Subject: Indoor inspection robot with a lifting camera head

Hello,

We are a small firm that builds inspection equipment to order for operators of switch rooms, substations and data centres. They want fewer people walking past live cabinets. Please design a wheeled inspection robot with a lifting pan-tilt camera head. We expect to build 60 a year, each for a single customer.

It should take visible and thermal pictures with the lens anywhere from 900 to 1,350 mm above the floor. It must look to both sides of an aisle without turning, and 75 degrees up and down. The head should rise through its whole range in 10 s. The robot also logs carbon monoxide, oxygen, hydrogen sulphide, dust and noise.

It works indoors at 0 to 40 °C, on smooth and often dusty floors with 4 mm sills and 8 degree ramps. It must pass an 800 mm door and turn round in a 900 mm aisle. Nothing may reach above 1,800 mm, even with the head raised. Keep it under 70 kg.

We need 0.9 m/s on the level and 8 hours on a charge, at a mean draw of 80 W. It charges itself within 4 hours at our wall docks, which suit 25.6 V packs and give 10 A at up to 29.2 V. Two sprung contacts, 135 and 170 mm above the floor, stand 40 mm proud of a housing 300 mm high and 150 mm deep.

People will be near it. It must stop within 0.5 m from full speed on the level. A 30 N push at the stop button, about 1.3 m up, mustn't lift a wheel. If power fails, the head may not drop and the robot may not roll away, yet one person must be able to push a dead robot aside. Customers change the battery on site with hand tools.

We have a general machine and assembly shop, with the usual outside suppliers for sheet metal, castings, mouldings, printing, finishing and electronics.

Regards

## Design

## What a tall, narrow robot has to survive

The aisle wants a small base and the lens height wants a tall column, so tipping governs the chassis. The mass budget is 55 kg. Adding up the pieces with wheel brakes and contactors points to about 63 kg, so I use 63 kg (618 N) for every load.

- **Ramp:** 618 N × sin 8° = 86 N of pull.
- **Stop-button push:** 30 N at 1.337 m = 40 N m.
- **Energy:** 8 h × 80 W = 640 Wh.
- **Lift:** I allow 8 kg of moving mass, or 78 N.

The base is round and 500 mm across, so it turns without its corners swinging out. The column stands toward one side and the head hangs on the other. The 7 kg battery lies 85 mm off centre, against the head.

## Choices that shape the machine

| Question | Taken | Dropped, and why |
|---|---|---|
| Raising the head | Fixed column with a carriage behind a slot | Telescopic mast: above a deck at 435 and below a 97 mm head mount, a 900 mm lens leaves 368 mm closed length for 450 mm of travel, so it needs at least two moving sections |
| Wheel suspension | Both driven wheels on one cross shaft, rising together | Independent springs: the robot would lean on its castors alone, and a 17 N push would lift them. Rigid wheels: they would hang 12.6 mm clear at the foot of an 8° ramp |
| Lift drive | Ball screw 16 × 10 with a brake | Trapezoidal screw 16 × 4: at 100 mm/s it turns at 1,500 rpm and rubs its nut at 1.1 m/s |
| Pan and tilt | Worm drives | Timing belts: each axis would need a brake to keep its aim without power |

## Keeping six wheels on the floor

Two 170 mm hub motors stand on a 380 mm track, with four castors fore and aft. Each motor sits on a trailing arm, and both arms are pinned to a 16 mm cross shaft. A spring of about 1.5 N/mm, compressed by 69 mm, presses each arm with 104 N. With the wheel's own weight, each tyre carries 142 N. That leaves 334 N on the castors.

Sideways, with the castors swung inward, the wheels stay down to 284 N × 0.190 m + 334 N × 0.067 m = 76 N m, or about 57 N at the stop button. Fore and aft the figure is 334 N × 0.165 m = 55 N m. About 5 N m of that goes to an off-centre mass, which leaves 37 N. That counts on the full 63 kg: at 55 kg the castors bear 256 N, which leaves 28 N, so a robot under 57 kg needs ballast on its floor plate. This is why the castors have a trail of only 15 mm: a longer one eats into the base when it swings in.

The axle swings 9.5° each way, which lets the wheels rise 17.6 mm and fall 18.7. An 8° ramp asks 180 × tan 4° = 12.6 mm, and 10° would ask 15.8.

If one tyre takes the load of both, the shaft carries 142 N × 0.110 m = 16 N m. That puts about 1 kN on each side of a 6 mm spring pin rated at 26 kN.

## Pull, grip and stopping

At their rated 5 N m the motors pull 2 × 5 / 0.085 = 118 N. A 4 mm sill under two 50 mm castors asks 167 N × 0.65 = 108 N. On dust, with friction taken as 0.45, the tyres grip with 128 N. Backward, the arms' slant shifts 45 N from tyres to castors: grip falls to 108 N, and the sill asks (167 + 22) × 0.65 = 123 N. Dusty sills must be taken head first; the model has no rule for that yet.

The spring-applied wheel brakes also give 118 N, so they hold the ramp with 32 N to spare. From 1.05 m/s on the level, the robot rolls about 0.13 m before the brakes bite, and braking at 1.9 m/s² takes another 0.29. The castors should stay down to about 2.2 m/s², an estimate to be tested. Much stronger brakes would therefore lift castors.

Down a ramp the same brakes would need over 1 m from full speed. Above 2° of slope the controller therefore limits speed to 0.3 m/s and keeps the head down. A latching hand release on each wheel brake lets a dead robot roll.

The head stands 54 mm beyond the bumper, so a bumper alone can't protect people from it. A safety scanner guards that side, with a field that reaches beyond the head. Backward, where only a safety edge guards, the robot moves at 0.15 m/s.

## A lift that holds without power

The mast is a 40 × 80 slotted profile with one 15 mm rail and two blocks 70 mm apart. The head's pull on the blocks is about 78 N × 0.251 m / 0.070 m = 280 N, against 11.4 kN each.

A stepper beside the foot of the screw turns it by a 1:1 belt at 600 rpm. The lift's rated 200 N asks about 0.35 N m of a 1.2 N m motor. The 2 N m brake sits on the screw itself, so once it is set, a broken belt can't drop the head. It holds over 1 kN. While it is released, a broken belt would drop the head. A sensor in the belt guard therefore watches the head of a screw in the ball screw's pulley, which must pass once in every turn of the motor. If it doesn't, the controller opens the safety relay. From 100 mm/s, and at the 2.3 m/s² that the screw's inertia allows, the head drops at most two turns, or 20 mm, before this shows, and 17 more until the brake holds: 37 mm by sums, to be tested.

A 14 mm blade carries the arm through the column's slot, between two brushes. On its lower stop the arm leaves a hand 148 mm over the deck and 110 over the collar round the column. It covers the last 100 mm at 20 mm/s. ISO 13854 asks 100 mm for a hand, and the other 10 are for stray walls and the give of the stop's rubber pad. With the lowest lens at 803 instead of 843, only 70 would be left over the collar.

## Holding aim on a meter

Each axis has a 0.18 N m stepper, a worm and a 50-tooth wheel: 0.18 × 50 × 0.27 efficiency = 2.4 N m at standstill, for a rating of 1 N m. Cameras of 2 kg hung 20 mm off the axis need 0.4 N m, and the anti-play spring adds 0.3.

The worm's 3.8° lead angle locks. Plain backlash of 0.08 mm at 20 mm radius would shift the view 8 mm at 2 m, so the wheel is split and a spring loads both flanks. Its 0.3 N m does so only while 2 kg of cameras hang within 15 mm of the axis, so they must be balanced to that.

## Making 60 a year

At this volume I avoid hard moulds. The front skirt, shoulder, column shells and oval panel are vacuum-formed. Their walls stray by about 1.3 mm, so the shoulder stands 3 mm off the column and floats on sponge washers, with its M4 screws in 6 mm holes.

| Pieces | Material | Process |
|---|---|---|
| Floor plate, 6 mm | Mild steel S235 | Laser, tap, powder coat; weight low down |
| Middle and top deck | Aluminium 5052 | Laser, tap |
| Drum halves, vent band, wheel covers, 2 mm | Aluminium 5052 | Laser, roll |
| Front skirt, shoulder, column shells, oval panel | ABS, 3 mm | Vacuum-form, trim |
| Rear skirt, panel rims | ABS | Laser, hot bend |
| Arms, pillow blocks, mast foot, carriage, head plates | Aluminium 6061 | Mill; bores reamed or bored |
| Mast, camera housings | Aluminium 6063 profile | Saw, drill, tap |
| Cross shaft, tilt shaft | Stainless 303 | Turn; cross shaft ground |
| Worms; worm wheels | 42CrMo4; phosphor bronze | Turn; hob |
| Battery tray and strap, gussets, cover brackets | Mild steel S235 | Laser, bend, zinc |
| Sensor tray, bezels, charge block, bracket cover | PA12 | Powder print |
| Top cap, top hoop | ASA | Filament print |

Bought parts include the hub motors, castors, battery, rail, ball screw, steppers, cameras, scanner, gas and dust transmitters, drivers, computer and safety relay.

## Leads that move, covers that come off

The two head leads run uncut through an energy chain and part at couplings under the arm. From there a slip ring takes them through the pan axis. The covers' button, safety-edge, ultrasonic and charging leads part at five couplings. The antenna, light and sensor-box leads run straight to their units.

## Order of assembly and service

1. Build the axle, and fit it to the floor plate with castors and posts.
2. Add the middle deck, struts and electronics. Wire the safety relay before the top deck closes over it.
3. Build and run the lift on the bench, then dowel it to the top deck.
4. Close the column, slide in the battery, and fit drum, skirts and shoulder.
5. Bolt on the arm and the finished head.

To change the battery, take off the wheel covers, front skirt and front drum, unplug drum and battery, undo two screws, and slide the battery out with its strap.

## Check against the brief

| Target | Verdict |
|---|---|
| 60 a year | Processes suit it; not costed |
| Lens 900 to 1,350 mm | Met: 843 to 1,503 |
| Both sides; 75° up and down | Met ahead, and upward to both sides: pan ±180°, tilt ±90°. Missed downward to the sides: the camera over the arm, thermal to the left and zoom to the right, sees only the head bracket below atan(97 / 60) = 58°. The cameras' places must change before release |
| Rise in 10 s | Met: about 7 s; lowering takes 11 |
| Gases, dust, noise | Met by bought transmitters |
| 0 to 40 °C | To be tested; there is no fan |
| 800 mm door, 900 mm aisle | Met: 506 wide; turns in 712 with the head facing ahead, in 852 with the head at its worst angle |
| Below 1,800 mm | Met: about 1,600, raised and tilted |
| Under 70 kg | Met on estimate, 55 to 63 kg; weigh the first |
| 0.9 m/s | Met: 1.05 |
| 8 h at 80 W | 768 Wh × 0.9 / 80 W = 8.6 h; draw estimated at 78 W, to be tested |
| Dock, 4 h | Plates fit the contacts; 30 Ah at 10 A takes about 3.5 h with taper, to be tested |
| 8° ramp, 4 mm sill, dust | Met by sums driving forward; grip, and sills taken backward on clean floors, to be tested; backward on dust they are missed. Safe stopping on ramps is missed until the slope monitor is worked out |
| Stop in 0.5 m | 0.42 m by sums, or 0.45 on dust with 108 N of grip; to be tested |
| 30 N push | Met by sums for straight pushes at 63 kg: 37 N fore and aft, 57 N sideways; missed below 57 kg without ballast; diagonal pushes to be tested |
| Power failure; pushing by hand | Holding met: the lift brake bears over 1 kN against 78 N, the wheel brakes 118 N against 86 on the ramp. Two hand releases free the wheels; the push that then moves the robot has to be measured |
| Battery change | Met: 16 screws, with 2.5 and 4 mm hex keys |

Weak spots, of which I accept only the second and third:

- A shove above 37 N, or 28 at 55 kg, fore or aft at the stop button lifts castors. A lasting one may topple the robot, and fixed feet that clear an 8° ramp would touch only once it leans about 8°, too late to rely on. The column carries a warning on each flank not to lean on it, and the push that topples it with the head raised has to be measured.
- The turning head clears the column by only 4 mm.
- On a ramp the tyres grip less with the head downhill, so on dust it should stand head uphill. Braked head downhill, they lose 86 N × 46 mm / 110 mm = 36 N through the arms' slant, yet (284 − 36) N × 0.45 = 112 N holds the 86.
- Safety on slopes relies on the controller's limits. A separate safety monitor of speed, slope and head height must set the wheel brakes when one is broken, and keep them set while the head is raised, as a stop could then lift castors. The robot must slow to 0.3 m/s before each ramp, or the monitor would halt it there; the scanner field for entering a ramp has to be worked out.

## A base that can tip

The model that follows doesn't yet have the slope monitor. Its sensors, its limits and the scanner field for ramps have to be worked out first, and they hold up the robot's release.

design.py (build123d, millimetres) builds the pieces and their assembly, and ends with product, the parts list, where each made piece names the folder of its shop programs. Part 1 of 5:

FILE: design.py
"""Wheeled indoor inspection robot: a round base, a column with a lift, and a pan-tilt head with two cameras.

The oval sensor panel faces -y; the head, the laser slit and the charging plates face +y.
Angles round the base count from -y toward +x.
"""
import functools
import math
from collections import defaultdict
from contextlib import contextmanager

from build123d import *


# ---------------------------------------------------------------- sizes: covers of the base
BASE_R, WALL = 250, 3  # white skirt; wall of the formed covers
DRUM_R, DRUM_T, DRUM_LOW, DRUM_TOP = 247, 2, 30, 467
DRUM_SPLIT, DRUM_SEAM = 92, 0.2  # in degrees: the two halves butt beside the row of screws on each side
BAND_SPLIT = (330, 340)  # behind the skirt the front half ends and the vent band begins
BACKING_T, STIFFENER_ARC, STIFFENER_Z, STRAP_ARC, STRAP_W = 4, 46, (135, 161), (-3, 18), 20  # strips inside the drum
STRAP_TAIL = (16, 26)  # the second screw of a front strap: degrees ahead of the first, and height above it
SLIDE, TRIM_GAP = 0.1, 0.3  # play between covers that slide over each other, and at a trimmed edge
SKIRT_LOW, SKIRT_BACK, SKIRT_RISE, SKIRT_CORNER = 160, 393, 298, 40  # lower edge: in front, behind, on the diagonal at y = 0
SEAM_Z, SEAM_BACK, SEAM_Y, SEAM_GAP = 415, 467, 88, 6  # seam under the shoulder, which steps up at 45 degrees
RECESS_LOW, RECESS_TOP, RECESS_RISE, RECESS_TIP, RECESS_DEEP = 217, 379, 380, -28, 3
GROOVE_LOW, GROOVE_TOP, GROOVE_RISE, GROOVE_DEEP = 255, 345, 432, 2.5
RAMP = 0.4  # slope of the relief's flanks
CREASE_Z, DECK_Z, DECK_FLAT_R, BAND_DRAFT = 476, 502, 214, 1.1
COLLAR_Z, COLLAR_TOP, COLLAR_OUT, COLLAR_SCREW_Z, COLLAR_FOOT_R, COLLAR_KNEE_R = 524, 540, 16, 513, 6, 16
# Formed walls stray by 1.3: the shoulder stands 3 off the column and 2 off the drum, and floats on sponge washers in wide holes
SHOULDER_R, COLLAR_LIP, COLLAR_GAP, FLOAT_HOLE, SPONGE = 252, 6.5, 3, 6, (12, 4)
VENT_Z, VENT_H, VENT_BREAK, VENT_END = 431, 7, -113, 66  # vent slit: its bridge and its upturned end, along y
LASER_SLIT, CAMERA_SLIT = (122, 205, 16), (130, 317, 14)  # angle where it starts, height, width
WHEEL_COVER_R, WHEEL_COVER_Z, WHEEL_COVER_SCREW = 59, 90, 50
BUMPER_Z, BUMPER_H, BUMPER_OUT, BUMPER_ARC, BUMPER_END_ARC = 50, 20, 21, 49, 14
CHARGE_Z, CHARGE_PITCH, CHARGE_Y, CHARGE_W, CHARGE_H, CHARGE_SCREW_X = 152, 35, 251, 124, 68, 30
CHARGE_T, CONTACT_SLEEVE, SLEEVE_HOLE = 10, (4.3, 6), 6.5  # one screw of each plate clamps its ring terminal through a brass sleeve, metal on metal
PALM_W, PALM_T, BARREL_D, BARREL_BORE, BARREL_Z, BARREL_SPAN = 8, 1.6, 4.2, 2.6, 2.2, (7, 14)  # bare ring terminal for 2.5 mm2 and M4
SONAR_ANGLES, SONAR_Z = (168, 192), 260
ANTENNA_X, ANTENNA_Y, ANTENNA_D, FERRULE_H, ANTENNA_H = 157, -100, 20, 79, 265
POWER_BUTTON_Y, RESET_BUTTON_Y = 126, 175

# ---------------------------------------------------------------- sizes: column
COLUMN_FOOT, COLUMN_TOP, HEIGHT = 505, 1482, 1500
COLUMN_HALF, COLUMN_NOSE = (133, 112), (-198, -126)  # half width and front, at the foot and at the top
COLUMN_MID, COLUMN_SEAM, COLUMN_BACK, SIDE_DRAFT = -38, 35, 62, 2.5  # along y: the ellipse's centre, the seam, the back
SCOOP_Y, SCOOP_LOW, SCOOP_TOP, SCOOP_R = -35.5, 815, 1175, 50  # the oval is a scoop with two slopes of 45 degrees
RIM_T, RIM_W, RIM_TIP_TOP, RIM_TIP_LOW = 5, 14, 22, 11
PANEL_NOSE, PANEL_IN = -130, 8
WINDOW_LOW, WINDOW_TOP, WINDOW_HALF, WINDOW_ARCH = 790, 1030, (78, 72), (26, 12)
TRAY_FLOOR, TRAY_T, TRAY_SCREWS = -98, 5, (850, 970)
BOX_LEADS, TRAY_BOSS_D = ((-42, 950), (-30, 870)), 20
SEAM_TAB_Z, GAS_PROBE_X = range(590, 1350, 105), -13
GAS_BOX, DUST_BOX = (108, 115, 49, 970), (88, 84, 37, 859)  # width, height, depth, height of the middle
SLOT_W, SLOT_LOW, SLOT_TOP = 44, 545, 1440
STOP_Z, SCREW_X, PANEL_SCREW_Z, TOP_SCREW_Z, BACK_SCREW_X = 1337, 66, 1098, (1395, 1431), 72

# ---------------------------------------------------------------- sizes: chassis
DECK_R = 240
FLOOR_Z, FLOOR_T, MID_Z, MID_T, TOP_Z, TOP_T = 70, 6, 298, 4, 429, 6
FLOOR_UP, MID_UP, TOP_UP = FLOOR_Z + FLOOR_T, MID_Z + MID_T, TOP_Z + TOP_T
POST_D, LOW_POST, HIGH_POST = 20, (178, 118), (135, 135)
BRACKET_R, BRACKET_DROP, BRACKET_FOOT = 244.7, 10, 17
FLOOR_ANGLES, MID_ANGLES, TOP_ANGLES = (-132, -45, 45, 132), (-90, 90), (-117, -30, 30, 117)
# The castors stand far out and have a short trail, which costs little base when it swings in. Both wheels trail on arms that are pinned to one cross shaft: they rise and fall together,
# so the robot leans on the tyres' whole track, and two springs put 46% of its weight on them. Driving presses them down harder, braking the castors.
# It stays down to 2.7 m/s2 sideways (2.3 with the head raised) and to 2.2 under the brakes, which give 1.9; it drives with its head down, at up to 1.5 m/s2.
CASTOR_AT, CASTOR_HOLES, CASTOR_TRAIL, CASTOR_D = (82, 180), 48, 15, 50
WHEEL_D, WHEEL_W, TRACK, AXLE_D, AXLE_FLAT, HUB_BRAKE = 170, 46, 380, 15, 1, (76, 20)
RELEASE_L, RELEASE_SWING = 60, 70  # hand release of a wheel brake: at both ends of its swing the tip lies behind the drum's lower edge
AXLE_Z = WHEEL_D / 2
PIVOT_Y, PIVOT_Z, CROSS_D, SWING_X, SWING_T, AXLE_BOSS, SET_SCREW_X = 110, 46, 16, 146, 24, 19, 6
SWING = 9.5  # degrees each way, or 17.6 up and 18.7 down at the wheel; the crest and the foot of a 10 degree ramp ask 15.8
BUFFER, BUFFER_REACH = (25, 21, 10), 48
PILLOW_T, PILLOW_SCREW, PILLOW_PLAY, BUSH_FLANGE = 16, 17, 0.2, 1
WELL, LEAD_WELL = (160, 96), (98, -30, 46)  # openings in the floor plate: for a tyre, and for its arm and leads
STRUT_Z, PIN_D, LUG_R, FORK_W, FORK_DEEP, FORK_SCREW = (116, 272), 8, 9, 14.4, 12, 10
STRUT_L = STRUT_Z[1] - STRUT_Z[0]
STRUT_EYE, STRUT_TUBE, STRUT_GUIDE, STRUT_ROD, ROD_SEAT = 14, 108, 68, 92, 20
STRUT_THREAD, TUBE_SEAT, SPRING_NUT_H = (17, 50), 36, 6  # two nuts set the spring: 7 less to 14 more, or 10 N less to 21 N more on a tyre
SPRING_D, SPRING_WIRE, SPRING_COILS, SPRING_FREE = 27, 2.5, 18, 169
BATTERY, BATTERY_Y, BATTERY_SOCKETS = (130, 250, 165), -85, ((-25, 124), (-25, 92))  # it lies toward the panel, against the weight of the head
TRAY_HALF, STRAP_SCREW, HOOK_W, HOOK_Z = 150, (11, 141), 24, 12
SCANNER_Y, SCANNER_Z, SCANNER_HOLES, STAND_SCREW = 185, 160, 44, (47, 18)
DROP_AT, DROP_HOLES, DROP_LEAD = (45, 222), 30, (78, 216)
# Two more drop sensors look down through the upper slit at the floor 550 ahead of the castors, outside each tyre's track.
LOOK_AT, LOOK_H, LOOK_DOWN, LOOK_OUT, WEDGE_SCREW = (158, 158), 31, 30, 10, (12, -7.5)
DEPTH_Y, GYRO_Y, POWER_BOARD_Y = 226, 25, -150  # the depth camera stands close behind its slit, which leaves it 39 degrees up and down
RAIL_AT, RELAY_RAIL_L, RELAY_X, CONTACTOR_X = (-12, -50), 150, -60, (-22, 25)
POWER_BOARD = (170, 100)
POWER_HOLES = [(x, y) for x in (-80, 80) for y in (-45, 45)] + [(-2, 22), (-31, -16)]  # two more posts bear the push on fuses and terminals
POWER_PLUGS = {"battery": (-48, 40), "wheels": (-22, 40), "lift": (13, 40), "charge": (52, 40), "contactors": (-33, 0),
               "lift brake": (77, 31), "right brake": (77, 16), "left brake": (77, 2), "controller": (77, -22), "computer": (-77, -31),
               "head": (-77, 22), "relay": (-77, 2), "button": (-77, -15), "router": (28, -43), "switch": (40, -43), "light": (52, -43)}
CABLE_HOLES_MID = ((-102, -110), (102, -110), (-88, 54), (88, 54))
CABLE_HOLES_TOP = ((-70, -125), (-102, -45), (65, -145), (-50, 100), (50, 100), (175, 90), (-190, -90), (0, 100))
# Boxed electronics: x, y, width, length, height, the way that the sockets face, and their number.
COMPUTER, WHEEL_DRIVER, LIFT_DRIVER = (0, 135, 110, 150, 52, -90, 4), (-165, 0, 97, 150, 31, 0, 4), (165, 0, 75, 118, 34, 180, 4)
CONTROLLER, ROUTER, SWITCH = (0, 190, 60, 140, 28, -90, 10), (-184, 0, 70, 64, 26, -90, 4), (186, 0, 70, 72, 26, 90, 5)

# ---------------------------------------------------------------- sizes: lift
FOOT_T, MAST_Y, MAST_TOP, MAST_CELL = 20, -45, 1420, 40
FOOT_UP, MAST_FRONT, MAST_BACK = TOP_UP + FOOT_T, MAST_Y + MAST_CELL, MAST_Y - MAST_CELL
MAST_CORES = (MAST_Y - MAST_CELL / 2, MAST_Y + MAST_CELL / 2)
FOOT_SCREWS, FOOT_DOWELS = ((-75, -45), (-18, 13), (85, 13), (86, -28), (0, -140), (-19, -108)), ((20, 14), (-40, -45))
DOWEL_SLOT = (8, 6.02, 15)  # the second dowel only clocks the foot, in a slot that points at the first: length, width, depth
GUSSET, GUSSET_SCREW = 58, 38
SCREW_AT, LEAD, BELT_C, BELT_Z, PULLEY_TEETH = (56, -6), 10, 67.5, 420, 30
MOTOR_AT, MOTOR_Z, NEMA23_HOLES = (SCREW_AT[0], SCREW_AT[1] - BELT_C), TOP_UP + 5, 47.14
GUARD_W, GUARD_LOW, GUARD_SCREWS = 40, 402, ((28, -20), (56, 22))
CAP_PCD, BRAKE_PCD, NUT_PCD, TOP_PLATE_T, CAP_POSTS = 40, 66, 38, 12, (-45, 15)
RAIL_Z, RAIL_L, RAIL_PITCH, RAIL_HOLES, BLOCK_H, BLOCK_HOLES, BLOCK_Z = 970, 880, 60, 15, 28, 26, (625, 695)
CARRIAGE_Y, CARRIAGE_T, CARRIAGE_LOW, CARRIAGE_TOP = MAST_FRONT + BLOCK_H, 10, 600, 730
NUT_Z, NUT_BRACKET_T, NUT_BRACKET_SCREWS = 635, 20, (35, 77)
STOP_ARM, STOP_REACH, STOP_PITCH, STOP_SCREWS = 22, 20, 20, (22, 50)  # both ends of the travel are met by an arm of the nut bracket, 110 behind the slot
# On its lower stop the bracket leaves a hand 148 over the deck and its buttons, and 110 over the collar's lip.
# It comes down the last 100 at 20 mm/s, with the motor held to 60 N: with its own weight that is less than the 140 N that a hand may get.
LIFT_RANGE = (0, 660)
CHAIN_X, CHAIN_FIXED_Z, CHAIN_MOVING_Z, GUIDE_Z = -55, 1020, 707, (640, 1040)
HOOP_Z, HOOP_SCREW_Z = (1386, 1440), 1402
WASHER_D, WASHER_T, WASHER_SEAT = 18, 1.6, 4.4  # large washers under the screws that hold the printed rib and hoop

# ---------------------------------------------------------------- sizes: bracket and head
BLADE_T, ARM_Y, ARM_T, ARM_LOW, ARM_SCREWS, ARM_CABLE_Z = 14, 68, 12, 652, (664, 681, 698, 715), 735
BRACKET_HALF, BRACKET_T, BRACKET_TOP, BRACKET_END, BRACKET_COVER_LOW = 60, 3, 746, 306, 691
ARM_SIDE_Z, COVER_SIDE_SCREW, LUG_SCREW, LUG_SIDE_Z = (664, 722), (98, 721), (46, 40), 718
RIB_W, RIB_H, RIB_END, RIB_SCREW_Z = 12, 28, 292, (721, 735)
COUPLING_D, COUPLING_L, CLIP_Y, CLIP_REACH, CLIP_SHIFT = 15, 44, 148, 15, 24  # the plugs at which the head and the covers come off
PAN_Y, TILT_Z, SEAT_PCD = 246, 843, 56  # the tilted cameras sweep a radius of 180
HEAD_IN, CHEEK_T, HEAD_HALF, HEAD_FLOOR, HEAD_LID, HEAD_PLATE_T = 44, 9, 60, 763, 887, 8
HEAD_SCREW_Y, HEAD_COVER_X, HEAD_COVER_T, CARRIER_PCD = 40, 25, 2.5, 54
HEAD_DOWEL, HEAD_DOWEL_Y, TILT_STOP_X, TILT_STOP_R, TILT_STOP_ANGLE = (4, 16), 24, 39, 17, 109  # the tilt axis meets its pins 5 degrees past its range
DOWEL_SLIP, DOWEL_POSITION = 0.03, 0.02  # the cheeks' dowel holes are reamed over size; the zone in which the axis of each dowel hole lies
MODULE, WORM_TEETH, WORM_PD, BACKLASH = 0.8, 50, 12, 0.08
# Each worm wheel is split: a wire spring turns the take-up wheel against the other flank with 0.3 N m, so the mesh has no play
WHEEL_FACE, TAKE_UP_FACE, WHEEL_SPIGOT = (-4.5, 0.5), (0.55, 4.55), (24, 4.6)
TAKE_UP_R, TAKE_UP_WIRE, TAKE_UP_GAP, TAKE_UP_WIND, TAKE_UP_LEG = 16, 1.8, 50, 25, 4
WORM_C, WORM_LEAD = (MODULE * WORM_TEETH + WORM_PD) / 2, math.pi * MODULE
WORM_HELIX = math.degrees(math.atan(MODULE / WORM_PD))
PAN_WHEEL_Z, TILT_WHEEL_X, WORM_SPAN, MOTOR_SPAN, BLOCK_SCREW, NEMA14_HOLES = 793, -25, 23, 25, 10, 26
HOME_FACE, HOME_WEB = 20, 27  # from each axis to its home sensor, and to the bracket that holds it
HEAD_BOARD, HEAD_BOARD_HOLES, HEAD_BOARD_Z = (76, 100), (68, 92), 828
HEAD_PLUGS = {"slip ring": (0, -8), "pan": (26, -6), "tilt": (0, 41), "zoom": (26, 32), "thermal": (28, 13), "pan home": (-24, -34), "tilt home": (-24, -19)}
CAMERA_IN, HUB_PCD, HOUSING_WALL, HOUSING_R, SHIELD_T = 58, 34, 3, 8, 1.5
PLUG_ROOM = 0.5  # round the spigots of bezels and rear caps: the tube and the print together stray by 0.4
# Camera housings: side, size of the tube, its rear and front end, front of the sun shield, window.
ZOOM, THERMAL = (1, 100, -66, 50, 66, 52), (-1, 90, -60, 60, 76, 38)
SLED, SLED_Y, SLED_SCREW, IMAGER_SCREWS = (30, 60, 19), 43, 24, (-15, 15)  # the sled's middle lies SLED_Y behind the housing's front
LIGHT_V, LIGHT_DROP, LIGHT_SCREW_X, LIGHT_PLUG = 114, 12, 25, (-45, 2)  # light board: down the slope, under the diffuser

PRESS = 0.02  # interference of the tilt bearings in the cheeks, the stop pin in the tilt shaft and the dowels in the top deck
BOND, CLINCH_HOLE = 0.03, 5.4  # gap for retaining compound; hole for a self-clinching nut M4
PITCH = {3: 0.5, 4: 0.7, 5: 0.8, 6: 1, 8: 1.25}
CLEAR = {3: 3.4, 4: 4.5, 5: 5.5, 6: 6.6, 8: 9}
HEAD_ROOM = {3: 6.5, 4: 8, 5: 10, 6: 11, 8: 15}
SUNK_HEAD = {5: 11.2}
X, Y, Z = Vector(1, 0, 0), Vector(0, 1, 0), Vector(0, 0, 1)
LOW, HIGH = (Align.CENTER, Align.CENTER, Align.MIN), (Align.CENTER, Align.CENTER, Align.MAX)
CUT, KEEP = Mode.SUBTRACT, Mode.INTERSECT

# ================================================================ features
HOLES, PROFILES = [], []


def piece(make):
    """Builds a piece once, and hands its hole table and its turned profiles on with it."""
    @functools.cache
    @functools.wraps(make)
    def built(*sizes):
        HOLES.clear()
        PROFILES.clear()
        shape = make(*sizes)
        shape.holes, shape.profiles = list(HOLES), list(PROFILES)
        return shape
    return built


def spot(point, z=Z, x=None):
    """A place with its z axis along z: where a hole starts, or the head of a screw bears."""
    return Location(Plane(origin=point, z_dir=z) if x is None else Plane(origin=point, x_dir=x, z_dir=z))


def corners(x, y, z=0, about=(0, 0), way=Z):
    return [spot((about[0] + i * x, about[1] + j * y, z), way) for i in (-1, 1) for j in (-1, 1)]


def circle_of(d, count, z=0, about=(0, 0), start=45, way=Z):
    turns = [math.radians(start + 360 * k / count) for k in range(count)]
    return [spot((about[0] + d / 2 * math.cos(t), about[1] + d / 2 * math.sin(t), z), way) for t in turns]


def round_base(angle, r, z):
    """On the base's wall, z outward and y up."""
    return Rot(0, 0, angle) * spot((0, -r, z), -Y, X)


def moved(spots, out):
    return [s * Pos(0, 0, out) for s in spots]


def flipped(spots, through=0):
    """The same holes, seen from the far side of a wall."""
    return [s * Pos(0, 0, -through) * Rot(180, 0, 0) for s in spots]


def block(x0, x1, y0, y1, z0, z1, mode=Mode.ADD):
    with Locations(((x0 + x1) / 2, (y0 + y1) / 2, (z0 + z1) / 2)):
        Box(abs(x1 - x0), abs(y1 - y0), abs(z1 - z0), mode=mode)


def rod(d, z0, z1, mode=Mode.ADD, at=(Location(),)):
    with Locations(*moved(at, z0)):
        Cylinder(d / 2, z1 - z0, align=LOW, mode=mode)


def drill(spots, d, depth, kind="drill", out=0, pitch=None):
    """Holes from each spot inward; out starts them above a curved face."""
    rod(d, -depth, out, CUT, spots)
    HOLES.extend(dict(kind=kind, at=s.position, along=-Plane(s).z_dir, d=d, depth=depth, pitch=pitch) for s in spots)


def tap(spots, d, depth, blind=False, out=0, pitch=None):
    """Threads at their major diameter; a blind one is drilled three pitches deeper."""
    pitch = pitch or PITCH[d]
    drill(spots, d, depth, "blind tap" if blind else "tap", out, pitch)
    if blind:
        rod(round(d - pitch + 0.001, 1), -depth - 3 * pitch, -depth, CUT, spots)


def counterbore(spots, screw, depth, head):
    drill(spots, CLEAR[screw], depth)
    drill(spots, HEAD_ROOM[screw], head, "counterbore")


def countersink(spots, d, depth, mouth):
    drill(spots, d, depth, "countersink")
    with Locations(*spots):
        Cone(d / 2, mouth / 2, (mouth - d) / 2, align=HIGH, mode=CUT)
    for hole in HOLES[-len(spots):]:
        hole["mouth"] = mouth


def ream(spots, d, depth, blind=False, lead=0.5):
    """Reamed holes, H7, with a lead-in."""
    countersink(spots, d, depth, d + 2 * lead)
    for hole in HOLES[-len(spots):]:
        hole["kind"] = "blind ream" if blind else "ream"


def seat(at, d, depth, lead=0.5):
    """A bored seat, H7, with a lead-in."""
    drill([at], d, depth, "bore")
    with Locations(at):
        Cone(d / 2, d / 2 + lead, lead, align=HIGH, mode=CUT)


def outline(*points):
    """A polygon; a third number rounds that corner."""
    with BuildSketch() as shape:
        Polygon(*[p[:2] for p in points], align=None)
        for p in points:
            if len(p) > 2 and p[2]:
                fillet(shape.vertices().sort_by_distance((p[0], p[1], 0))[0], p[2])
    return shape.sketch


def rect(w, h, r=0, at=(0, 0)):
    with BuildSketch() as shape:
        with Locations(at):
            RectangleRounded(w, h, r) if r else Rectangle(w, h)
    return shape.sketch


def disc(d, at=(0, 0)):
    with BuildSketch() as shape:
        with Locations(at):
            Circle(d / 2)
    return shape.sketch


def prism(plane, sketch, start, end, mode=Mode.ADD):
    """Extrudes a sketch from start to end along the plane's normal."""
    extrude(plane.offset(start) * sketch, amount=end - start, dir=plane.z_dir, mode=mode)


def turned(*profile, mode=Mode.ADD):
    """Revolves a profile of (radius, z) about z."""
    revolve(Plane.XZ * outline(*profile), Axis.Z, mode=mode)
    PROFILES.append(profile)


def sector(sketch, start, end, mode=Mode.ADD):
    """Sweeps a sketch of (radius, z) round the base between two angles."""
    revolve(Rot(0, 0, start - 90) * (Plane.XZ * sketch), Axis.Z, end - start, mode=mode)


def beside(points, gap):
    """The line that runs gap to the left of a line of straights."""
    ways = [(Vector(*b[:2]) - Vector(*a[:2])).normalized() for a, b in zip(points, points[1:])]
    lefts = [Vector(-w.Y, w.X) for w in ways]
    pairs = zip([lefts[0], *lefts], [*lefts, lefts[-1]])
    return [tuple(Vector(*p[:2]) + (a + b) * gap / (1 + a.dot(b)))[:2] for p, (a, b) in zip(points, pairs)]


def bent(points, t, r):
    """Section of a bent sheet: one face follows the points, the metal lies to their left, r is the inside radius."""
    turns = [(b[0] - a[0]) * (c[1] - b[1]) - (b[1] - a[1]) * (c[0] - b[0]) for a, b, c in zip(points, points[1:], points[2:])]
    near = [0, *(r + t * (turn > 0) for turn in turns), 0]
    far = [0, *(r + t * (turn < 0) for turn in turns), 0]
    return outline(*[(*p, q) for p, q in zip(points, near)], *[(*p, q) for p, q in zip(beside(points, t), far)][::-1])


def both_sides(points):
    """A half outline and its mirror image about x = 0."""
    return [*points, *[(-p[0], *p[1:]) for p in points[::-1] if p[0]]]


# ================================================================ skin of the base
def flank(a, b, r, slope, sink):
    """A flank of the skirt's relief: the cone whose radius is r on the line a-b of the side view (y, z), and changes by slope to its left; sunk square to itself at a."""
    way = (Vector(*b) - Vector(*a)).normalized()
    dy, dz = -way.Y * slope, way.X * slope
    r -= sink * math.sqrt(1 + slope ** 2 - 2 * dy * a[0] / r)
    sections = []
    for z in (SKIRT_LOW - 50, SEAM_Z + 50):
        p = r - dy * a[0] + dz * (z - a[1])
        level = Plane((0, p * dy / (1 - dy * dy), z), x_dir=Y, z_dir=Z)
        sections.append(Wire.make_ellipse(p / (1 - dy * dy), p / math.sqrt(1 - dy * dy), level) if dy else Wire.make_circle(p, level))
    return Solid.make_loft(sections, ruled=True)


def relief(low, top, rise, tip, r, slope, sink):
    """The flanks round a field of the relief: foot, diagonal, head and, if it has one, its blunt tip."""
    lines = [((0, low), (1, low)), ((-BASE_R / 2, rise - BASE_R / 2), (0, rise)), ((1, top), (0, top))] + [((tip, 0), (tip, 1))] * bool(tip)
    return [flank(a, b, r, slope, sink) for a, b in lines]


@functools.cache
def skirt_body(sink):
    """The solid under the front skirt's face, sink below it."""
    floor, valley = BASE_R - RECESS_DEEP, BASE_R - RECESS_DEEP - GROOVE_DEEP
    z0, z1 = SKIRT_LOW - 40, SEAM_Z + 40
    with BuildPart() as blank:
        rod(2 * (BASE_R + 10), z0, z1)
        block(-300, 300, -300, 0, z0, z1, KEEP)
    drum = lambda r: Solid.make_cylinder(r - sink, z1 - z0 + 2, Plane((0, 0, z0 - 1), x_dir=Y, z_dir=Z))
    recess = (blank.part - drum(floor)).cut(*relief(RECESS_LOW, RECESS_TOP, RECESS_RISE, RECESS_TIP, BASE_R, -RAMP, sink))
    groove = (blank.part - drum(valley)).cut(*relief(GROOVE_LOW, GROOVE_TOP, GROOVE_RISE, None, floor, -RAMP, sink))
    field = blank.part
    for cone in relief(GROOVE_LOW, GROOVE_TOP, GROOVE_RISE, None, valley - 3.4, RAMP, sink):
        field &= cone
    return (blank.part & drum(BASE_R + SLIDE)) - recess - (groove - field)


def skirt_edge():
    """Side view of what is cut away under the skirt."""
    return outline((-300, 100), (450, 100), (450, SKIRT_BACK), (SKIRT_BACK - SKIRT_RISE, SKIRT_BACK, SKIRT_CORNER), (SKIRT_LOW - SKIRT_RISE, SKIRT_LOW, SKIRT_CORNER), (-300, SKIRT_LOW))


def seam_line(gap):
    return beside([(-300, SEAM_Z), (SEAM_Y, SEAM_Z), (SEAM_Y + SEAM_BACK - SEAM_Z, SEAM_BACK), (450, SEAM_BACK)], gap)


FRONT_SKIRT_SCREWS = [(s * a, z) for a, z in ((40, 187), (44, 394), (87, 368)) for s in (-1, 1)]
REAR_SKIRT_SCREWS = [(-117, TOP_UP - BRACKET_DROP), (117, TOP_UP - BRACKET_DROP), (180, TOP_UP - BRACKET_DROP)]
SHOULDER_SCREWS = [(-30, TOP_UP - BRACKET_DROP), (30, TOP_UP - BRACKET_DROP)]
DRUM_SCREWS = [(a, FLOOR_UP - BRACKET_DROP) for a in FLOOR_ANGLES] + [(a, MID_UP - BRACKET_DROP) for a in MID_ANGLES]
WHEEL_COVER_SCREWS = [(a, WHEEL_COVER_Z + s * WHEEL_COVER_SCREW) for a in (-90, 90) for s in (-1, 1)]
STIFFENER_SCREWS = [(s * a, z) for a, z in ((26, 153), (43, 143)) for s in (-1, 1)]
SEAM_SCREWS = [(s * a, z) for a, z in ((90, 187), (107, 360)) for s in (-1, 1)]
TAIL_SCREWS = [(a - math.copysign(STRAP_TAIL[0], a), z + STRAP_TAIL[1]) for a, z in SEAM_SCREWS[:2]]
BUMPER_ENDS = [a + s * (BUMPER_ARC + BUMPER_END_ARC / 2) for a in (0, 180) for s in (-1, 1)]
EDGE_LEADS = (35, 215)
CHARGE_SCREWS, CHARGE_GRIP = [(180 + s * 12.5, CHARGE_Z) for s in (-1, 1)], 5
RIVET_NUTS = FRONT_SKIRT_SCREWS + REAR_SKIRT_SCREWS[2:] + WHEEL_COVER_SCREWS + CHARGE_SCREWS + [(a, BUMPER_Z) for a in BUMPER_ENDS]


def on_wall(screws, r):
    return [round_base(a, r, z) for a, z in screws]


@piece
def make_front_skirt():
    with BuildPart() as skirt:
        add(skirt_body(0) - skirt_body(WALL))
        block(-300, 300, -300, -TRIM_GAP, SKIRT_LOW, SEAM_Z - SEAM_GAP / 2, KEEP)
        prism(Plane.YZ, skirt_edge(), -300, 300, CUT)
        drill(on_wall(FRONT_SKIRT_SCREWS, BASE_R + SLIDE), CLEAR[4], WALL + 1)
    return skirt.part


@piece
def make_rear_skirt():
    with BuildPart() as skirt:
        sector(rect(WALL, 200, at=(BASE_R + SLIDE - WALL / 2, 380)), 90, 270)
        for side in (-1, 1):  # the slanted edges stand square to the sheet
            for sketch, angle in ((skirt_edge(), 99), (outline(*seam_line(-SEAM_GAP / 2), (450, 500), (-300, 500)), 117)):
                way = Vector(side * math.sin(math.radians(angle)), -math.cos(math.radians(angle)), 0)
                face = Pos(side * math.sin(math.radians(angle)) * (BASE_R - WALL / 2), 0, 0) * (Plane.YZ * sketch)
                cutter = Solid.extrude((Pos(-way * 400) * face).face(), way * 500)
                add(cutter & Solid.make_box(400, 800, 800, Plane((200 * side - 200, -400, 0))), mode=CUT)
        drill(on_wall(REAR_SKIRT_SCREWS, BASE_R + SLIDE), CLEAR[4], WALL + 1)
    return skirt.part


def of_half(front, screws, low=DRUM_LOW, top=DRUM_TOP):
    return [(a, z) for a, z in screws if (abs((a + 180) % 360 - 180) < DRUM_SPLIT) == front and low < z < top]


def drum_half(front, low=DRUM_LOW, top=DRUM_TOP):
    """The black shell of the base; each half pulls off level."""
    start, end = (-DRUM_SPLIT, DRUM_SPLIT) if front else (DRUM_SPLIT + DRUM_SEAM, 360 - DRUM_SPLIT - DRUM_SEAM)
    holes = lambda screws: on_wall(of_half(front, screws, low, top), DRUM_R)
    sector(rect(DRUM_T, top - low, at=(DRUM_R - DRUM_T / 2, (low + top) / 2)), start, end)
    if low < BUMPER_Z:
        drill(holes([(a, BUMPER_Z) for a in EDGE_LEADS]), 6.5, 4)
    drill(holes(DRUM_SCREWS + STIFFENER_SCREWS + SEAM_SCREWS + TAIL_SCREWS + SHOULDER_SCREWS + REAR_SKIRT_SCREWS[:2]), CLEAR[4], DRUM_T + 1)
    countersink(holes(RIVET_NUTS), 6, DRUM_T + 0.5, 7)


def drum_window(low, top, start, end):
    sector(rect(30, top - low, at=(DRUM_R, (low + top) / 2)), start, end, CUT)


def service_window():
    """Behind the front skirt lie the battery's plug and the fuses."""
    fan = lambda half, z: Pos(0, 0, z) * outline(*both_sides([(0, 0), (600 * math.sin(math.radians(half)), -600 * math.cos(math.radians(half))), (300, -600)]))
    loft([fan(half, z) for half, z in ((52, RECESS_LOW - 4), (85, RECESS_RISE + RECESS_TIP - 4), (85, RECESS_TOP + 4))], ruled=True, mode=CUT)


@piece
def make_front_drum():
    """It ends below the shoulder, so it comes off by itself when the battery is changed."""
    with BuildPart() as drum:
        drum_half(True, top=BAND_SPLIT[0])
        service_window()
        for angle in (-84.5, 84.5):  # under the wheel covers
            drum_window(WHEEL_COVER_Z - 35, WHEEL_COVER_Z + 35, angle - 4.5, angle + 4.5)
    return drum.part


@piece
def make_vent_band():
    """The black behind the shoulder's seam and slit; it carries the head of the front skirt."""
    with BuildPart() as band:
        drum_half(True, low=BAND_SPLIT[1])
        service_window()
        for angle in (-77, -55, -11, 11, 55, 77):  # vents behind the shoulder's slit
            drum_window(VENT_Z + 5, VENT_Z + 9, angle - 9, angle + 9)
    return band.part


@piece
def make_rear_drum():
    with BuildPart() as drum:
        drum_half(False)
        for start, z, width in (LASER_SLIT, CAMERA_SLIT):
            drum_window(z - width / 2, z + width / 2, start, 360 - start)
            rod(width, -10, 10, CUT, on_wall([(start, z), (-start, z)], DRUM_R))
        drum_window(CHARGE_Z - 28, CHARGE_Z + 28, 170.5, 189.5)
        drill(on_wall([(a, SONAR_Z) for a in SONAR_ANGLES], DRUM_R), 22, 4)
    return drum.part


@piece
def make_drum_stiffener():
    """Keeps the front drum round under its window."""
    low, top = STIFFENER_Z
    with BuildPart() as strip:
        sector(rect(BACKING_T, top - low, at=(DRUM_R - DRUM_T - BACKING_T / 2, (low + top) / 2)), -STIFFENER_ARC, STIFFENER_ARC)
        tap(on_wall(STIFFENER_SCREWS, DRUM_R - DRUM_T), 4, BACKING_T + 0.1)
    return strip.part


def strap_bar(start, end, width):
    sector(rect(BACKING_T, width, at=(BRACKET_R - BACKING_T / 2, 0)), start, end)


@piece
def make_drum_strap():
    """Screwed to one half of the drum, it laps behind the other and keeps their seam flush."""
    with BuildPart() as strap:
        strap_bar(*STRAP_ARC, STRAP_W)
        tap(on_wall([(0, 0)], BRACKET_R), 4, BACKING_T + 0.1)
    return strap.part


@piece
def make_front_strap():
    """The same for the half that comes off for service; a second screw keeps it level, and two holes for that one suit it to both sides."""
    back, rise = STRAP_TAIL
    with BuildPart() as strap:
        strap_bar(-back, STRAP_ARC[1], STRAP_W)
        strap_bar(STRAP_ARC[0] - back, -STRAP_ARC[0] - back, 2 * rise + STRAP_W)
        tap(on_wall([(0, 0), (-back, rise), (-back, -rise)], BRACKET_R), 4, BACKING_T + 0.1)
    return strap.part


def drum_strap_spot(angle, z):
    """Its long end points at the seam."""
    return Pos(0, 0, z) * Rot(0, 0, angle) * Rot(0, 180 * ((abs(angle) < DRUM_SPLIT) != (angle > 0)), 0)


@piece
def make_wheel_cover():
    """Closes the hole through which a tyre is inspected."""
    chord = math.sqrt((DRUM_R + DRUM_T) ** 2 - WHEEL_COVER_R ** 2)
    with BuildPart() as cover:
        for x in (220, 260):  # the rim stands square to the sheet
            with BuildSketch(Plane.YZ.offset(x)):
                with Locations((0, WHEEL_COVER_Z)):
                    Ellipse(WHEEL_COVER_R, WHEEL_COVER_R * x / chord, rotation=90)
        loft(ruled=True)
        sector(rect(DRUM_T, 200, at=(DRUM_R + DRUM_T / 2, WHEEL_COVER_Z)), 60, 120, KEEP)
        drill(on_wall(WHEEL_COVER_SCREWS[2:], DRUM_R + DRUM_T), CLEAR[4], DRUM_T + 1)
    return cover.part


def bumper_section(grow):
    half, tip = BUMPER_H / 2 + grow, DRUM_R + BUMPER_OUT + grow
    return outline((DRUM_R, BUMPER_Z - half), (tip, BUMPER_Z - half, half - 1), (tip, BUMPER_Z + half, half - 1), (DRUM_R, BUMPER_Z + half))


@piece
def make_safety_edge():
    with BuildPart() as edge:
        sector(bumper_section(0), -BUMPER_ARC, BUMPER_ARC)
    return edge.part


@piece
def make_bumper_end():
    with BuildPart() as end:
        sector(bumper_section(1), -BUMPER_END_ARC / 2, BUMPER_END_ARC / 2)
        counterbore([round_base(0, DRUM_R + BUMPER_OUT + 1, BUMPER_Z)], 4, BUMPER_OUT + 2, 12)
    return end.part


def charge_plate_screws(side):
    return [spot((side * CHARGE_SCREW_X, CHARGE_Y, CHARGE_Z + j * CHARGE_PITCH / 2), Y, X) for j in (-1, 1)]


CONTACT_SCREWS, PLATE_SCREWS = charge_plate_screws(-1), charge_plate_screws(1)
CHARGE_TERMINALS = flipped(CONTACT_SCREWS, CHARGE_T)


@piece
def make_charge_block():
    with BuildPart() as carrier:
        prism(Plane.XZ, rect(CHARGE_W, CHARGE_H, 6, (0, CHARGE_Z)), -CHARGE_Y, -230)
        rod(2 * DRUM_R, 0, 300, CUT)
        block(-38, 38, CHARGE_Y - CHARGE_T, CHARGE_Y - 2, CHARGE_Z - 26, CHARGE_Z + 26)  # pilot in the drum's window
        drill(PLATE_SCREWS, CLEAR[4], CHARGE_T)
        drill(CONTACT_SCREWS, SLEEVE_HOLE, CHARGE_T)
        counterbore(on_wall(CHARGE_SCREWS, DRUM_R + CHARGE_GRIP + 8), 4, CHARGE_GRIP + 9, 8)
    return carrier.part


@piece
def make_charge_plate():
    with BuildPart() as plate:
        prism(Plane.XY, rect(96, 24, 3), 0, 2)
        drill([Pos(s * CHARGE_SCREW_X, 0, 2) for s in (-1, 1)], CLEAR[4], 2)
    return plate.part


# ================================================================ skin of the column
def taper(ends, z):
    return ends[0] + (ends[1] - ends[0]) * (z - COLUMN_FOOT) / (COLUMN_TOP - COLUMN_FOOT)


def column_axes(z, out=0):
    """Half axes of the ellipse that forms the column's front."""
    return taper(COLUMN_HALF, z) - SIDE_DRAFT + out, COLUMN_MID - taper(COLUMN_NOSE, z) + out


def panel_axes(z, out=0):
    return column_axes(z, out - PANEL_IN)[0], COLUMN_MID - PANEL_NOSE + out


def nose(a, b, z):
    return Edge.make_ellipse(a, b, Plane((0, COLUMN_MID, z)), 180, 360)


def column_section(z, out=0):
    (a, b), r = column_axes(z, out), COLUMN_BACK - COLUMN_SEAM + out
    w, back, s = a + SIDE_DRAFT, COLUMN_BACK + out, math.sqrt(0.5)
    corner = lambda k: [(k * w, COLUMN_SEAM, z), (k * (w - r + r * s), COLUMN_SEAM + r * s, z), (k * (w - r), back, z)]
    return Face(Wire([nose(a, b, z), Edge.make_line((a, COLUMN_MID, z), corner(1)[0]), Edge.make_three_point_arc(*corner(1)), Edge.make_line(corner(1)[2], corner(-1)[2]),
                      Edge.make_three_point_arc(*corner(-1)[::-1]), Edge.make_line(corner(-1)[0], (-a, COLUMN_MID, z))]))


def column_body(*rows):
    """A solid through rows of (z, distance outside the column's face)."""
    return Solid.make_loft([column_section(*row).outer_wire() for row in rows], ruled=True)


def panel_body(out, low=SCOOP_LOW - 130, top=SCOOP_TOP + 130):
    halves = [nose(*panel_axes(z, out), z) for z in (low, top)]
    return Solid.make_loft([Wire([e, Edge.make_line(e @ 1, e @ 0)]) for e in halves], ruled=True)


def on_nose(axes, x, z, out=0):
    """The spot at x and z on the front of the column or the panel, square to its face."""
    def point(x, z):
        a, b = axes(z)
        return Vector(x, COLUMN_MID - b * math.sqrt(1 - (x / a) ** 2), z)
    across, up = point(x + 0.01, z) - point(x - 0.01, z), point(x, z + 1) - point(x, z - 1)
    return spot(point(x, z), across.cross(up), across) * Pos(0, 0, out)


def on_side(side, y, z, square=True):
    lean, draft = (COLUMN_HALF[0] - COLUMN_HALF[1]) / (COLUMN_TOP - COLUMN_FOOT), SIDE_DRAFT / (COLUMN_SEAM - COLUMN_MID)
    out = Vector(side, -draft, lean * square)
    return spot((side * (column_axes(z)[0] + draft * (y - COLUMN_MID) + 0.06 * (not square)), y, z), out, Z.cross(out))


COLUMN_SCREW_Z = TOP_UP + 2 + BRACKET_DROP
TOP_SCREWS = [on_nose(column_axes, s * SCREW_X, z) for s in (-1, 1) for z in TOP_SCREW_Z]
PANEL_SCREWS = [on_nose(panel_axes, s * SCREW_X, PANEL_SCREW_Z) for s in (-1, 1)]
SIDE_SCREWS = [on_side(s, -10, COLUMN_SCREW_Z, False) for s in (-1, 1)]
BACK_SCREWS = [spot((s * BACK_SCREW_X, COLUMN_BACK, z), Y) for z in (COLUMN_SCREW_Z, TOP_SCREW_Z[1]) for s in (-1, 1)]
COLLAR_BOSSES = [on_nose(column_axes, s * 71, COLLAR_SCREW_Z - 1) for s in (-1, 1)] + [on_side(s, 10, COLLAR_SCREW_Z) for s in (-1, 1)]
STOP_SPOT = on_nose(column_axes, 0, STOP_Z)


def scoop(lift=0):
    """Side view of the oval's scoop; lift moves its floor outward."""
    a, b, c, d = beside([(SCOOP_Y - 200, SCOOP_LOW - 200), (SCOOP_Y, SCOOP_LOW), (SCOOP_Y, SCOOP_TOP), (SCOOP_Y - 200, SCOOP_TOP + 200)], lift)
    return outline(a, (*b, SCOOP_R - lift), (*c, SCOOP_R - lift), d)


def slope_plane(end):
    """The scoop's upper (1) or lower (-1) slope: y runs out to the oval's tip, z stands off the column."""
    return Plane((0, SCOOP_Y, SCOOP_TOP if end > 0 else SCOOP_LOW), x_dir=(end, 0, 0), z_dir=(0, -1, -end))


def on_slope(axes, end, x, depth, lift=0):
    """The point of a slope, lifted so far, that lies at x and depth behind the face of the column or the panel."""
    z = z0 = slope_plane(end).origin.Z - end * lift * math.sqrt(2)
    for _ in range(4):
        a, b = axes(z)
        y = COLUMN_MID - b * math.sqrt(1 - (x / a) ** 2) + depth
        z = z0 + end * (SCOOP_Y - y)
    return x, y, z


def rim_ellipse(end, inner):
    """Half axes of the rim's outer or inner edge on a slope, and the place of its centre."""
    z, lean = slope_plane(end).origin.Z, (COLUMN_NOSE[1] - COLUMN_NOSE[0]) / (COLUMN_TOP - COLUMN_FOOT)
    tip, centre = (SCOOP_Y - taper(COLUMN_NOSE, z)) / (1 + end * lean) * math.sqrt(2), (SCOOP_Y - COLUMN_MID) * math.sqrt(2)
    return column_axes(z + 15 * end)[0] - RIM_W * inner, tip - centre - 1 - inner * (RIM_TIP_TOP if end > 0 else RIM_TIP_LOW), centre


def rim_oval(end, inner, start, play=0):
    a, b, centre = rim_ellipse(end, inner)
    with BuildSketch() as oval:
        with Locations((0, centre)):
            Ellipse(a - play, b - play)
        with Locations((0, start)):
            Rectangle(400, 300, align=(Align.CENTER, Align.MIN), mode=KEEP)
    return oval.sketch


def window(grow=0):
    """The panel's opening for the sensor boxes, seen from the front."""
    (low, top), (sag, arch) = [h + grow for h in WINDOW_HALF], WINDOW_ARCH
    z0, z1 = WINDOW_LOW - grow * 0.6, WINDOW_TOP + grow * 0.8
    with BuildSketch() as opening:
        with BuildLine():
            ThreePointArc((-low, z0 + 8), (0, WINDOW_LOW - sag - grow), (low, z0 + 8))
            Line((low, z0 + 8), (top, z1 - 4))
            ThreePointArc((top, z1 - 4), (0, WINDOW_TOP + arch + grow), (-top, z1 - 4))
            Line((-top, z1 - 4), (-low, z0 + 8))
        make_face()
        fillet(opening.vertices(), 18 + grow)
    return opening.sketch


def column_wall():
    return column_body((TOP_UP + TRIM_GAP, 0), (COLUMN_TOP - TRIM_GAP, 0)) - column_body((TOP_UP - 1, -WALL), (COLUMN_TOP + 1, -WALL))


@piece
def make_column_front():
    with BuildPart() as shell:
        add(column_wall())
        block(-200, 200, COLUMN_SEAM - SLIDE, 100, 0, HEIGHT, CUT)
        prism(Plane.YZ, scoop(), -200, 200, CUT)
        drill(TOP_SCREWS + SIDE_SCREWS, CLEAR[4], WALL + 1, out=1)
        drill([STOP_SPOT], 22.5, WALL + 2, out=1)  # for a 22 mm panel button
    return shell.part


def lift_slot():
    return rect(SLOT_W, SLOT_TOP - SLOT_LOW, 8, (0, (SLOT_LOW + SLOT_TOP) / 2))


@piece
def make_column_back():
    with BuildPart() as shell:
        add(column_wall())
        block(-200, 200, -300, COLUMN_SEAM + SLIDE, 0, HEIGHT, CUT)
        prism(Plane.XZ, lift_slot(), -100, 0, CUT)
        drill(BACK_SCREWS, CLEAR[4], WALL)
    return shell.part


def seam_tabs(levels):
    """x runs across the seam toward the back shell."""
    return [on_side(s, COLUMN_SEAM, z) * Rot(0, 0, 90 - 90 * s) for z in levels for s in (-1, 1)]


@piece
def make_seam_tab():
    """Bonded in turn to the front and the back shell, the tabs lap behind the other one and keep the seam flush."""
    r, face = COLUMN_BACK - COLUMN_SEAM, -WALL - 0.05
    centre = (-r * SIDE_DRAFT / (COLUMN_SEAM - COLUMN_MID), -r)
    with BuildPart() as tab:
        prism(Plane.XZ, (disc(2 * (r + face), centre) - disc(2 * (r + face - WALL), centre)) & outline((0, 0), (5, 0), (11, -9), (0, -9)), -25, 25)
        prism(Plane.XZ, outline((0, face), (-9, face), (-12, face - 1.5), (-12, face - WALL), (0, face - WALL)), -25, 25)
    return tab.part


@piece
def make_panel_rim(end):
    """The black rim of the oval: its upper (1) and lower (-1) half butt at mid height"""
    run = SCOOP_R * math.tan(math.radians(22.5))
    edge = lambda end, inner: (lambda a, b, centre: a * math.sqrt(1 - ((run - centre) / b) ** 2))(*rim_ellipse(end, inner))
    butt = lambda inner: (edge(1, inner) + edge(-1, inner)) / 2
    z, middle = slope_plane(end).origin.Z - end * run, (SCOOP_LOW + SCOOP_TOP) / 2 + end * SLIDE / 2
    with BuildPart() as rim:
        prism(slope_plane(end), rim_oval(end, 0, run) - rim_oval(end, 1, run - 1), 0, RIM_T)
        for side in (-1, 1):
            strip = Pos(side * (edge(end, 0) + edge(end, 1)) / 2, SCOOP_Y - RIM_T / 2, z) * rect(edge(end, 0) - edge(end, 1), RIM_T)
            revolve(strip, Axis((0, SCOOP_Y - SCOOP_R, z), (end, 0, 0)), 45)
            prism(Plane.XZ, outline((side * edge(end, 0), z), (side * butt(0), middle), (side * butt(1), middle), (side * edge(end, 1), z)), -SCOOP_Y, RIM_T - SCOOP_Y)
    return rim.part


LIGHT_SCREWS = [Pos(s * LIGHT_SCREW_X, LIGHT_V, 0) * Rot(180, 0, 0) for s in (-1, 1)]


@piece
def make_diffuser():
    with BuildPart() as diffuser:
        prism(Plane.XY, rim_oval(-1, 1, 45, 0.05) - rect(170, 190, 10), 0, RIM_T)
    return diffuser.part


@piece
def make_light_post():
    """Bonded under the diffuser, for a screw of the light board."""
    with BuildPart() as post:
        turned((1.15, 0), (6, 0), (6, 2), (3.5, 4), (3.5, LIGHT_DROP), (1.15, LIGHT_DROP))
    return post.part


@piece
def make_oval_panel():
    with BuildPart() as panel:
        add(panel_body(0) - panel_body(-WALL))
        prism(Plane.YZ, scoop(RIM_T + SLIDE), -200, 200, KEEP)
        prism(Plane.XZ, window(), 50, 200, CUT)
        drill(PANEL_SCREWS, CLEAR[4], WALL + 1, out=1)
    return panel.part


def box_ears(box):
    """The fixing lugs of a sensor box."""
    w, h, _, z = box
    rows = (24 - h / 2, h / 2 - 24) if box is GAS_BOX else (6 - h / 2, 0, h / 2 - 6)
    return [spot((s * (w / 2 + 6), TRAY_FLOOR, z + row), -Y) for s in (-1, 1) for row in rows]

@piece
def make_sensor_tray():
    with BuildPart() as tray:
        prism(Plane.XZ, window(4), -TRAY_FLOOR - TRAY_T, 140)
        add(panel_body(-WALL - SLIDE), mode=KEEP)
        prism(Plane.XZ, window(0.5), -TRAY_FLOOR, 150, CUT)
        ears = box_ears(GAS_BOX) + box_ears(DUST_BOX)
        rod(8, -2 * TRAY_T, -1, at=ears)
        drill(ears, 2.3, 2 * TRAY_T)
        fixings = [spot((0, TRAY_FLOOR, z), -Y) for z in TRAY_SCREWS]
        rod(TRAY_BOSS_D, TRAY_FLOOR - MAST_BACK, -1, at=fixings)  # they bear on the mast to both sides of its slot
        drill(fixings, CLEAR[4], MAST_BACK - TRAY_FLOOR)
        drill(fixings, 8.5, 2.5)
        drill([spot((x, TRAY_FLOOR, z), -Y) for x, z in BOX_LEADS], 9, TRAY_T)  # leads of the two boxes
    return tray.part


def mast_fixing(z):
    """Hole and washer seat of a screw into the mast's back slot."""
    at = [spot((0, MAST_BACK - WASHER_SEAT, z), -Y)]
    drill(at, CLEAR[6], WASHER_SEAT)
    rod(WASHER_D + 1, 0, 80, CUT, at)


@piece
def make_panel_rib():
    """Carries the oval panel's two screws."""
    with BuildPart() as rib:
        block(-77, 77, -140, MAST_BACK, PANEL_SCREW_Z - 13, PANEL_SCREW_Z + 13)
        add(panel_body(-WALL - SLIDE), mode=KEEP)
        for side in (-1, 1):
            prism(Plane.XY, outline((side * 14, -91, 4), (side * 50, -91, 4), (side * 50, -110, 4), (side * 14, -119, 4)), 1000, 1200, CUT)
        mast_fixing(PANEL_SCREW_Z)
        drill(moved(PANEL_SCREWS, -WALL), 5, 9, out=1)
    return rib.part


@piece
def make_top_hoop():
    """Holds the heads of both column shells to the mast."""
    low, top = HOOP_Z
    with BuildPart() as hoop:
        add(column_body((low, -WALL - SLIDE), (top, -WALL - SLIDE)))
        with BuildPart(mode=CUT):
            add(column_body((low - 1, -WALL - 8), (top + 1, -WALL - 8)))
            block(-14, 14, -200, MAST_BACK, low - 1, HOOP_SCREW_Z + 14, CUT)
        block(-45, 45, 0, 100, low, top, CUT)
        mast_fixing(HOOP_SCREW_Z)
        drill(moved(TOP_SCREWS + BACK_SCREWS[2:], -WALL), 5, 10, out=1)
    return hoop.part


@piece
def make_top_cap():
    with BuildPart() as cap:
        add(column_body((COLUMN_TOP, 0), (HEIGHT - 5, 0), (HEIGHT, -4)))
        add(column_body((COLUMN_TOP - 6, -WALL - 0.5), (COLUMN_TOP, -WALL - 0.5)))  # spigot
        add(column_body((COLUMN_TOP - 7, -6.5), (HEIGHT - WALL, -6.5)), mode=CUT)
        posts = [Pos(0, y, HEIGHT) for y in CAP_POSTS]
        rod(14, MAST_TOP + TOP_PLATE_T - HEIGHT, -1, at=posts)
        drill(posts, CLEAR[4], HEIGHT - MAST_TOP - TOP_PLATE_T)
        rod(8, MAST_TOP + TOP_PLATE_T + 10 - HEIGHT, 0, CUT, posts)
    return cap.part


BOSS_L = COLLAR_OUT - WALL - COLLAR_GAP


@piece
def make_collar_boss():
    """Bonded to the column, for a screw of the collar."""
    with BuildPart() as boss:
        turned((2.5, 0), (7, 0), (7, BOSS_L - 1), (6, BOSS_L), (2.5, BOSS_L))
    return boss.part


def collar_section(z, out):
    """The column's section, with flanks that run on smoothly from the ellipse and into the corners."""
    (a, b), r = column_axes(z, out), COLUMN_BACK - COLUMN_SEAM + out
    centre, lean = a + SIDE_DRAFT - r, 0
    for _ in range(6):
        lean = math.asin((centre * math.cos(lean) + r - math.hypot(a * math.cos(lean), b * math.sin(lean))) / (COLUMN_SEAM - COLUMN_MID))
    end = math.degrees(math.atan(b / a * math.tan(lean)))
    front = Edge.make_ellipse(a, b, Plane((0, COLUMN_MID, z)), 180 + end, 360 - end)
    right, left = [[(k * (centre + r * math.cos(t)), COLUMN_SEAM + r * math.sin(t), z) for t in (-lean, math.pi / 4, math.pi / 2)] for k in (1, -1)]
    return Wire([front, Edge.make_line(front @ 1, right[0]), Edge.make_three_point_arc(*right), Edge.make_line(right[2], left[2]), Edge.make_three_point_arc(*left[::-1]), Edge.make_line(left[0], front @ 0)])


@functools.cache
def shoulder_body(sink, low=SEAM_Z - 25):
    """The solid under the shoulder's face, sink below it, with the collar round the column."""
    lean = math.tan(math.radians(BAND_DRAFT))
    line = beside([(SHOULDER_R + (CREASE_Z - low) * lean, low), (SHOULDER_R, CREASE_Z), (DECK_FLAT_R, DECK_Z), (0, DECK_Z)], sink)
    steep = (COLLAR_OUT - COLLAR_LIP) / (COLLAR_TOP - COLLAR_Z)
    knee = COLLAR_Z - sink * math.tan(math.atan(steep) / 2)
    rows = (CREASE_Z, COLLAR_OUT + 0.8 - sink), (knee, COLLAR_OUT - 0.2 - sink), (COLLAR_TOP + 4, COLLAR_LIP - 4 * steep - sink * math.hypot(1, steep))
    with BuildPart() as collar:
        add(Solid.make_loft([collar_section(*row) for row in rows], ruled=True))
        fillet(collar.edges().filter_by_position(Axis.Z, knee - 0.1, knee + 0.1), COLLAR_KNEE_R - sink)
    with BuildPart() as body:
        turned((0, low), (line[0][0], low), (*line[1], 6 - sink), (*line[2], 40 - sink), line[3])
        add(collar.part)
        fillet(body.edges(Select.NEW), COLLAR_FOOT_R + sink)
    return body.part


def shoulder_edge():
    """Side view of what is cut away under the shoulder."""
    return outline(*seam_line(SEAM_GAP / 2), (450, 300), (-300, 300))


def vent_slits():
    """Side view of the vent slit: it widens to each side of a slanted bridge, and turns up at its end."""
    low, top, wide, y = VENT_Z, VENT_Z + VENT_H, VENT_Z + 15, VENT_BREAK
    front = outline((-300, low), (y, low, 1.6), (y - 15, wide, 1.6), (y - 24, wide, 1.6), (y - 27, top), (-300, top))
    side = outline((y + 15, low, 1.6), (VENT_END, low, 1.6), (VENT_END + 40, low + 40, 1.6), (VENT_END + 29, low + 40, 1.6), (VENT_END - 4, top), (y + 62, top), (y + 54, wide, 1.6), (y, wide, 1.6))
    return front, side


ANTENNAS = [Pos(s * ANTENNA_X, ANTENNA_Y, DECK_Z) for s in (-1, 1)]
BAND_R = SHOULDER_R + (CREASE_Z - TOP_UP + BRACKET_DROP) * math.tan(math.radians(BAND_DRAFT))
FLOAT_SCREWS = on_wall(SHOULDER_SCREWS, BAND_R + 0.1) + moved(COLLAR_BOSSES, COLLAR_OUT + 0.1)


@piece
def make_shoulder():
    with BuildPart() as shoulder:
        add(shoulder_body(0) - shoulder_body(WALL))
        block(-300, 300, -300, 300, COLLAR_TOP, 600, CUT)
        for cut in (shoulder_edge(), *vent_slits()):
            prism(Plane.YZ, cut, -300, 300, CUT)
        drill(FLOAT_SCREWS, FLOAT_HOLE, WALL + 1, out=1)
        drill(ANTENNAS + [Pos(0, RESET_BUTTON_Y, DECK_Z)], 16.5, WALL)  # N bulkheads and a 16 mm button
        drill([Pos(0, POWER_BUTTON_Y, DECK_Z)], 22.5, WALL)
    return shoulder.part


# ================================================================ chassis
def bracket_spots(angles, z):
    """Cover brackets on a deck: x points outward."""
    return [Rot(0, 0, a - 90) * Pos(BRACKET_R, 0, z) for a in angles]


def bracket_screws(brackets):
    return [b * Pos(-BRACKET_FOOT, 0, 2) for b in brackets]


def column_brackets():
    """The same brackets, leg up, inside the foot of the column."""
    spots = []
    for screw in SIDE_SCREWS + BACK_SCREWS[:2]:
        out = Plane(screw).z_dir
        out = Vector(out.X, out.Y, 0).normalized()
        point = screw.position - out * (WALL + 0.3)
        spots.append(spot((point.X, point.Y, TOP_UP + 2), -Z, out))
    return spots


def level(spots, z, way=Z):
    return [spot((s.position.X, s.position.Y, z), way) for s in spots]


def castor_screws(z, way=Z):
    return [s for c in corners(*CASTOR_AT) for s in corners(CASTOR_HOLES / 2, CASTOR_HOLES / 2, z, tuple(c.position), way)]


SWING_FACE, PILLOW_X = SWING_X + SWING_T / 2, SWING_X - SWING_T / 2 - PILLOW_PLAY - BUSH_FLANGE - PILLOW_T / 2


def pillow_screws(z):
    return corners(PILLOW_X, PILLOW_SCREW, z, (0, PIVOT_Y))


def buffer_spots(z):
    """On each side, the first ends the wheel's rise and the second its fall."""
    return corners(SWING_X, BUFFER_REACH, z, (0, PIVOT_Y))


def fork_screws(z):
    return corners(SWING_X, FORK_SCREW, z)


def drop_screws(z, way=Z):
    return [spot((c.position.X + s * DROP_HOLES / 2, c.position.Y, z), way) for c in corners(*DROP_AT) for s in (-1, 1)]


def unit_spot(unit, z):
    return Pos(unit[0], unit[1], z) * Rot(0, 0, unit[5])


def unit_screws(unit, z):
    return [unit_spot(unit, z) * s for s in corners(unit[2] / 2 - 12, unit[3] / 2 + 6)]


def pair(x, y, z, about=(0, 0), way=Z):
    return [spot((about[0] + s * x, about[1] + s * y, z), way) for s in (-1, 1)]


def strap_screws(z):
    """The first two, at the front, hold the strap too."""
    return [s for end in (-1, 1) for s in pair(STRAP_SCREW[0], 0, z, (0, BATTERY_Y + end * STRAP_SCREW[1]))]


WEDGES = [Pos(s * LOOK_AT[0], LOOK_AT[1], MID_UP) * Rot(0, 0, -s * LOOK_OUT) for s in (-1, 1)]
WEDGE_FACE = Pos(0, 0, LOOK_H) * Rot(-90 - LOOK_DOWN, 0, 0)
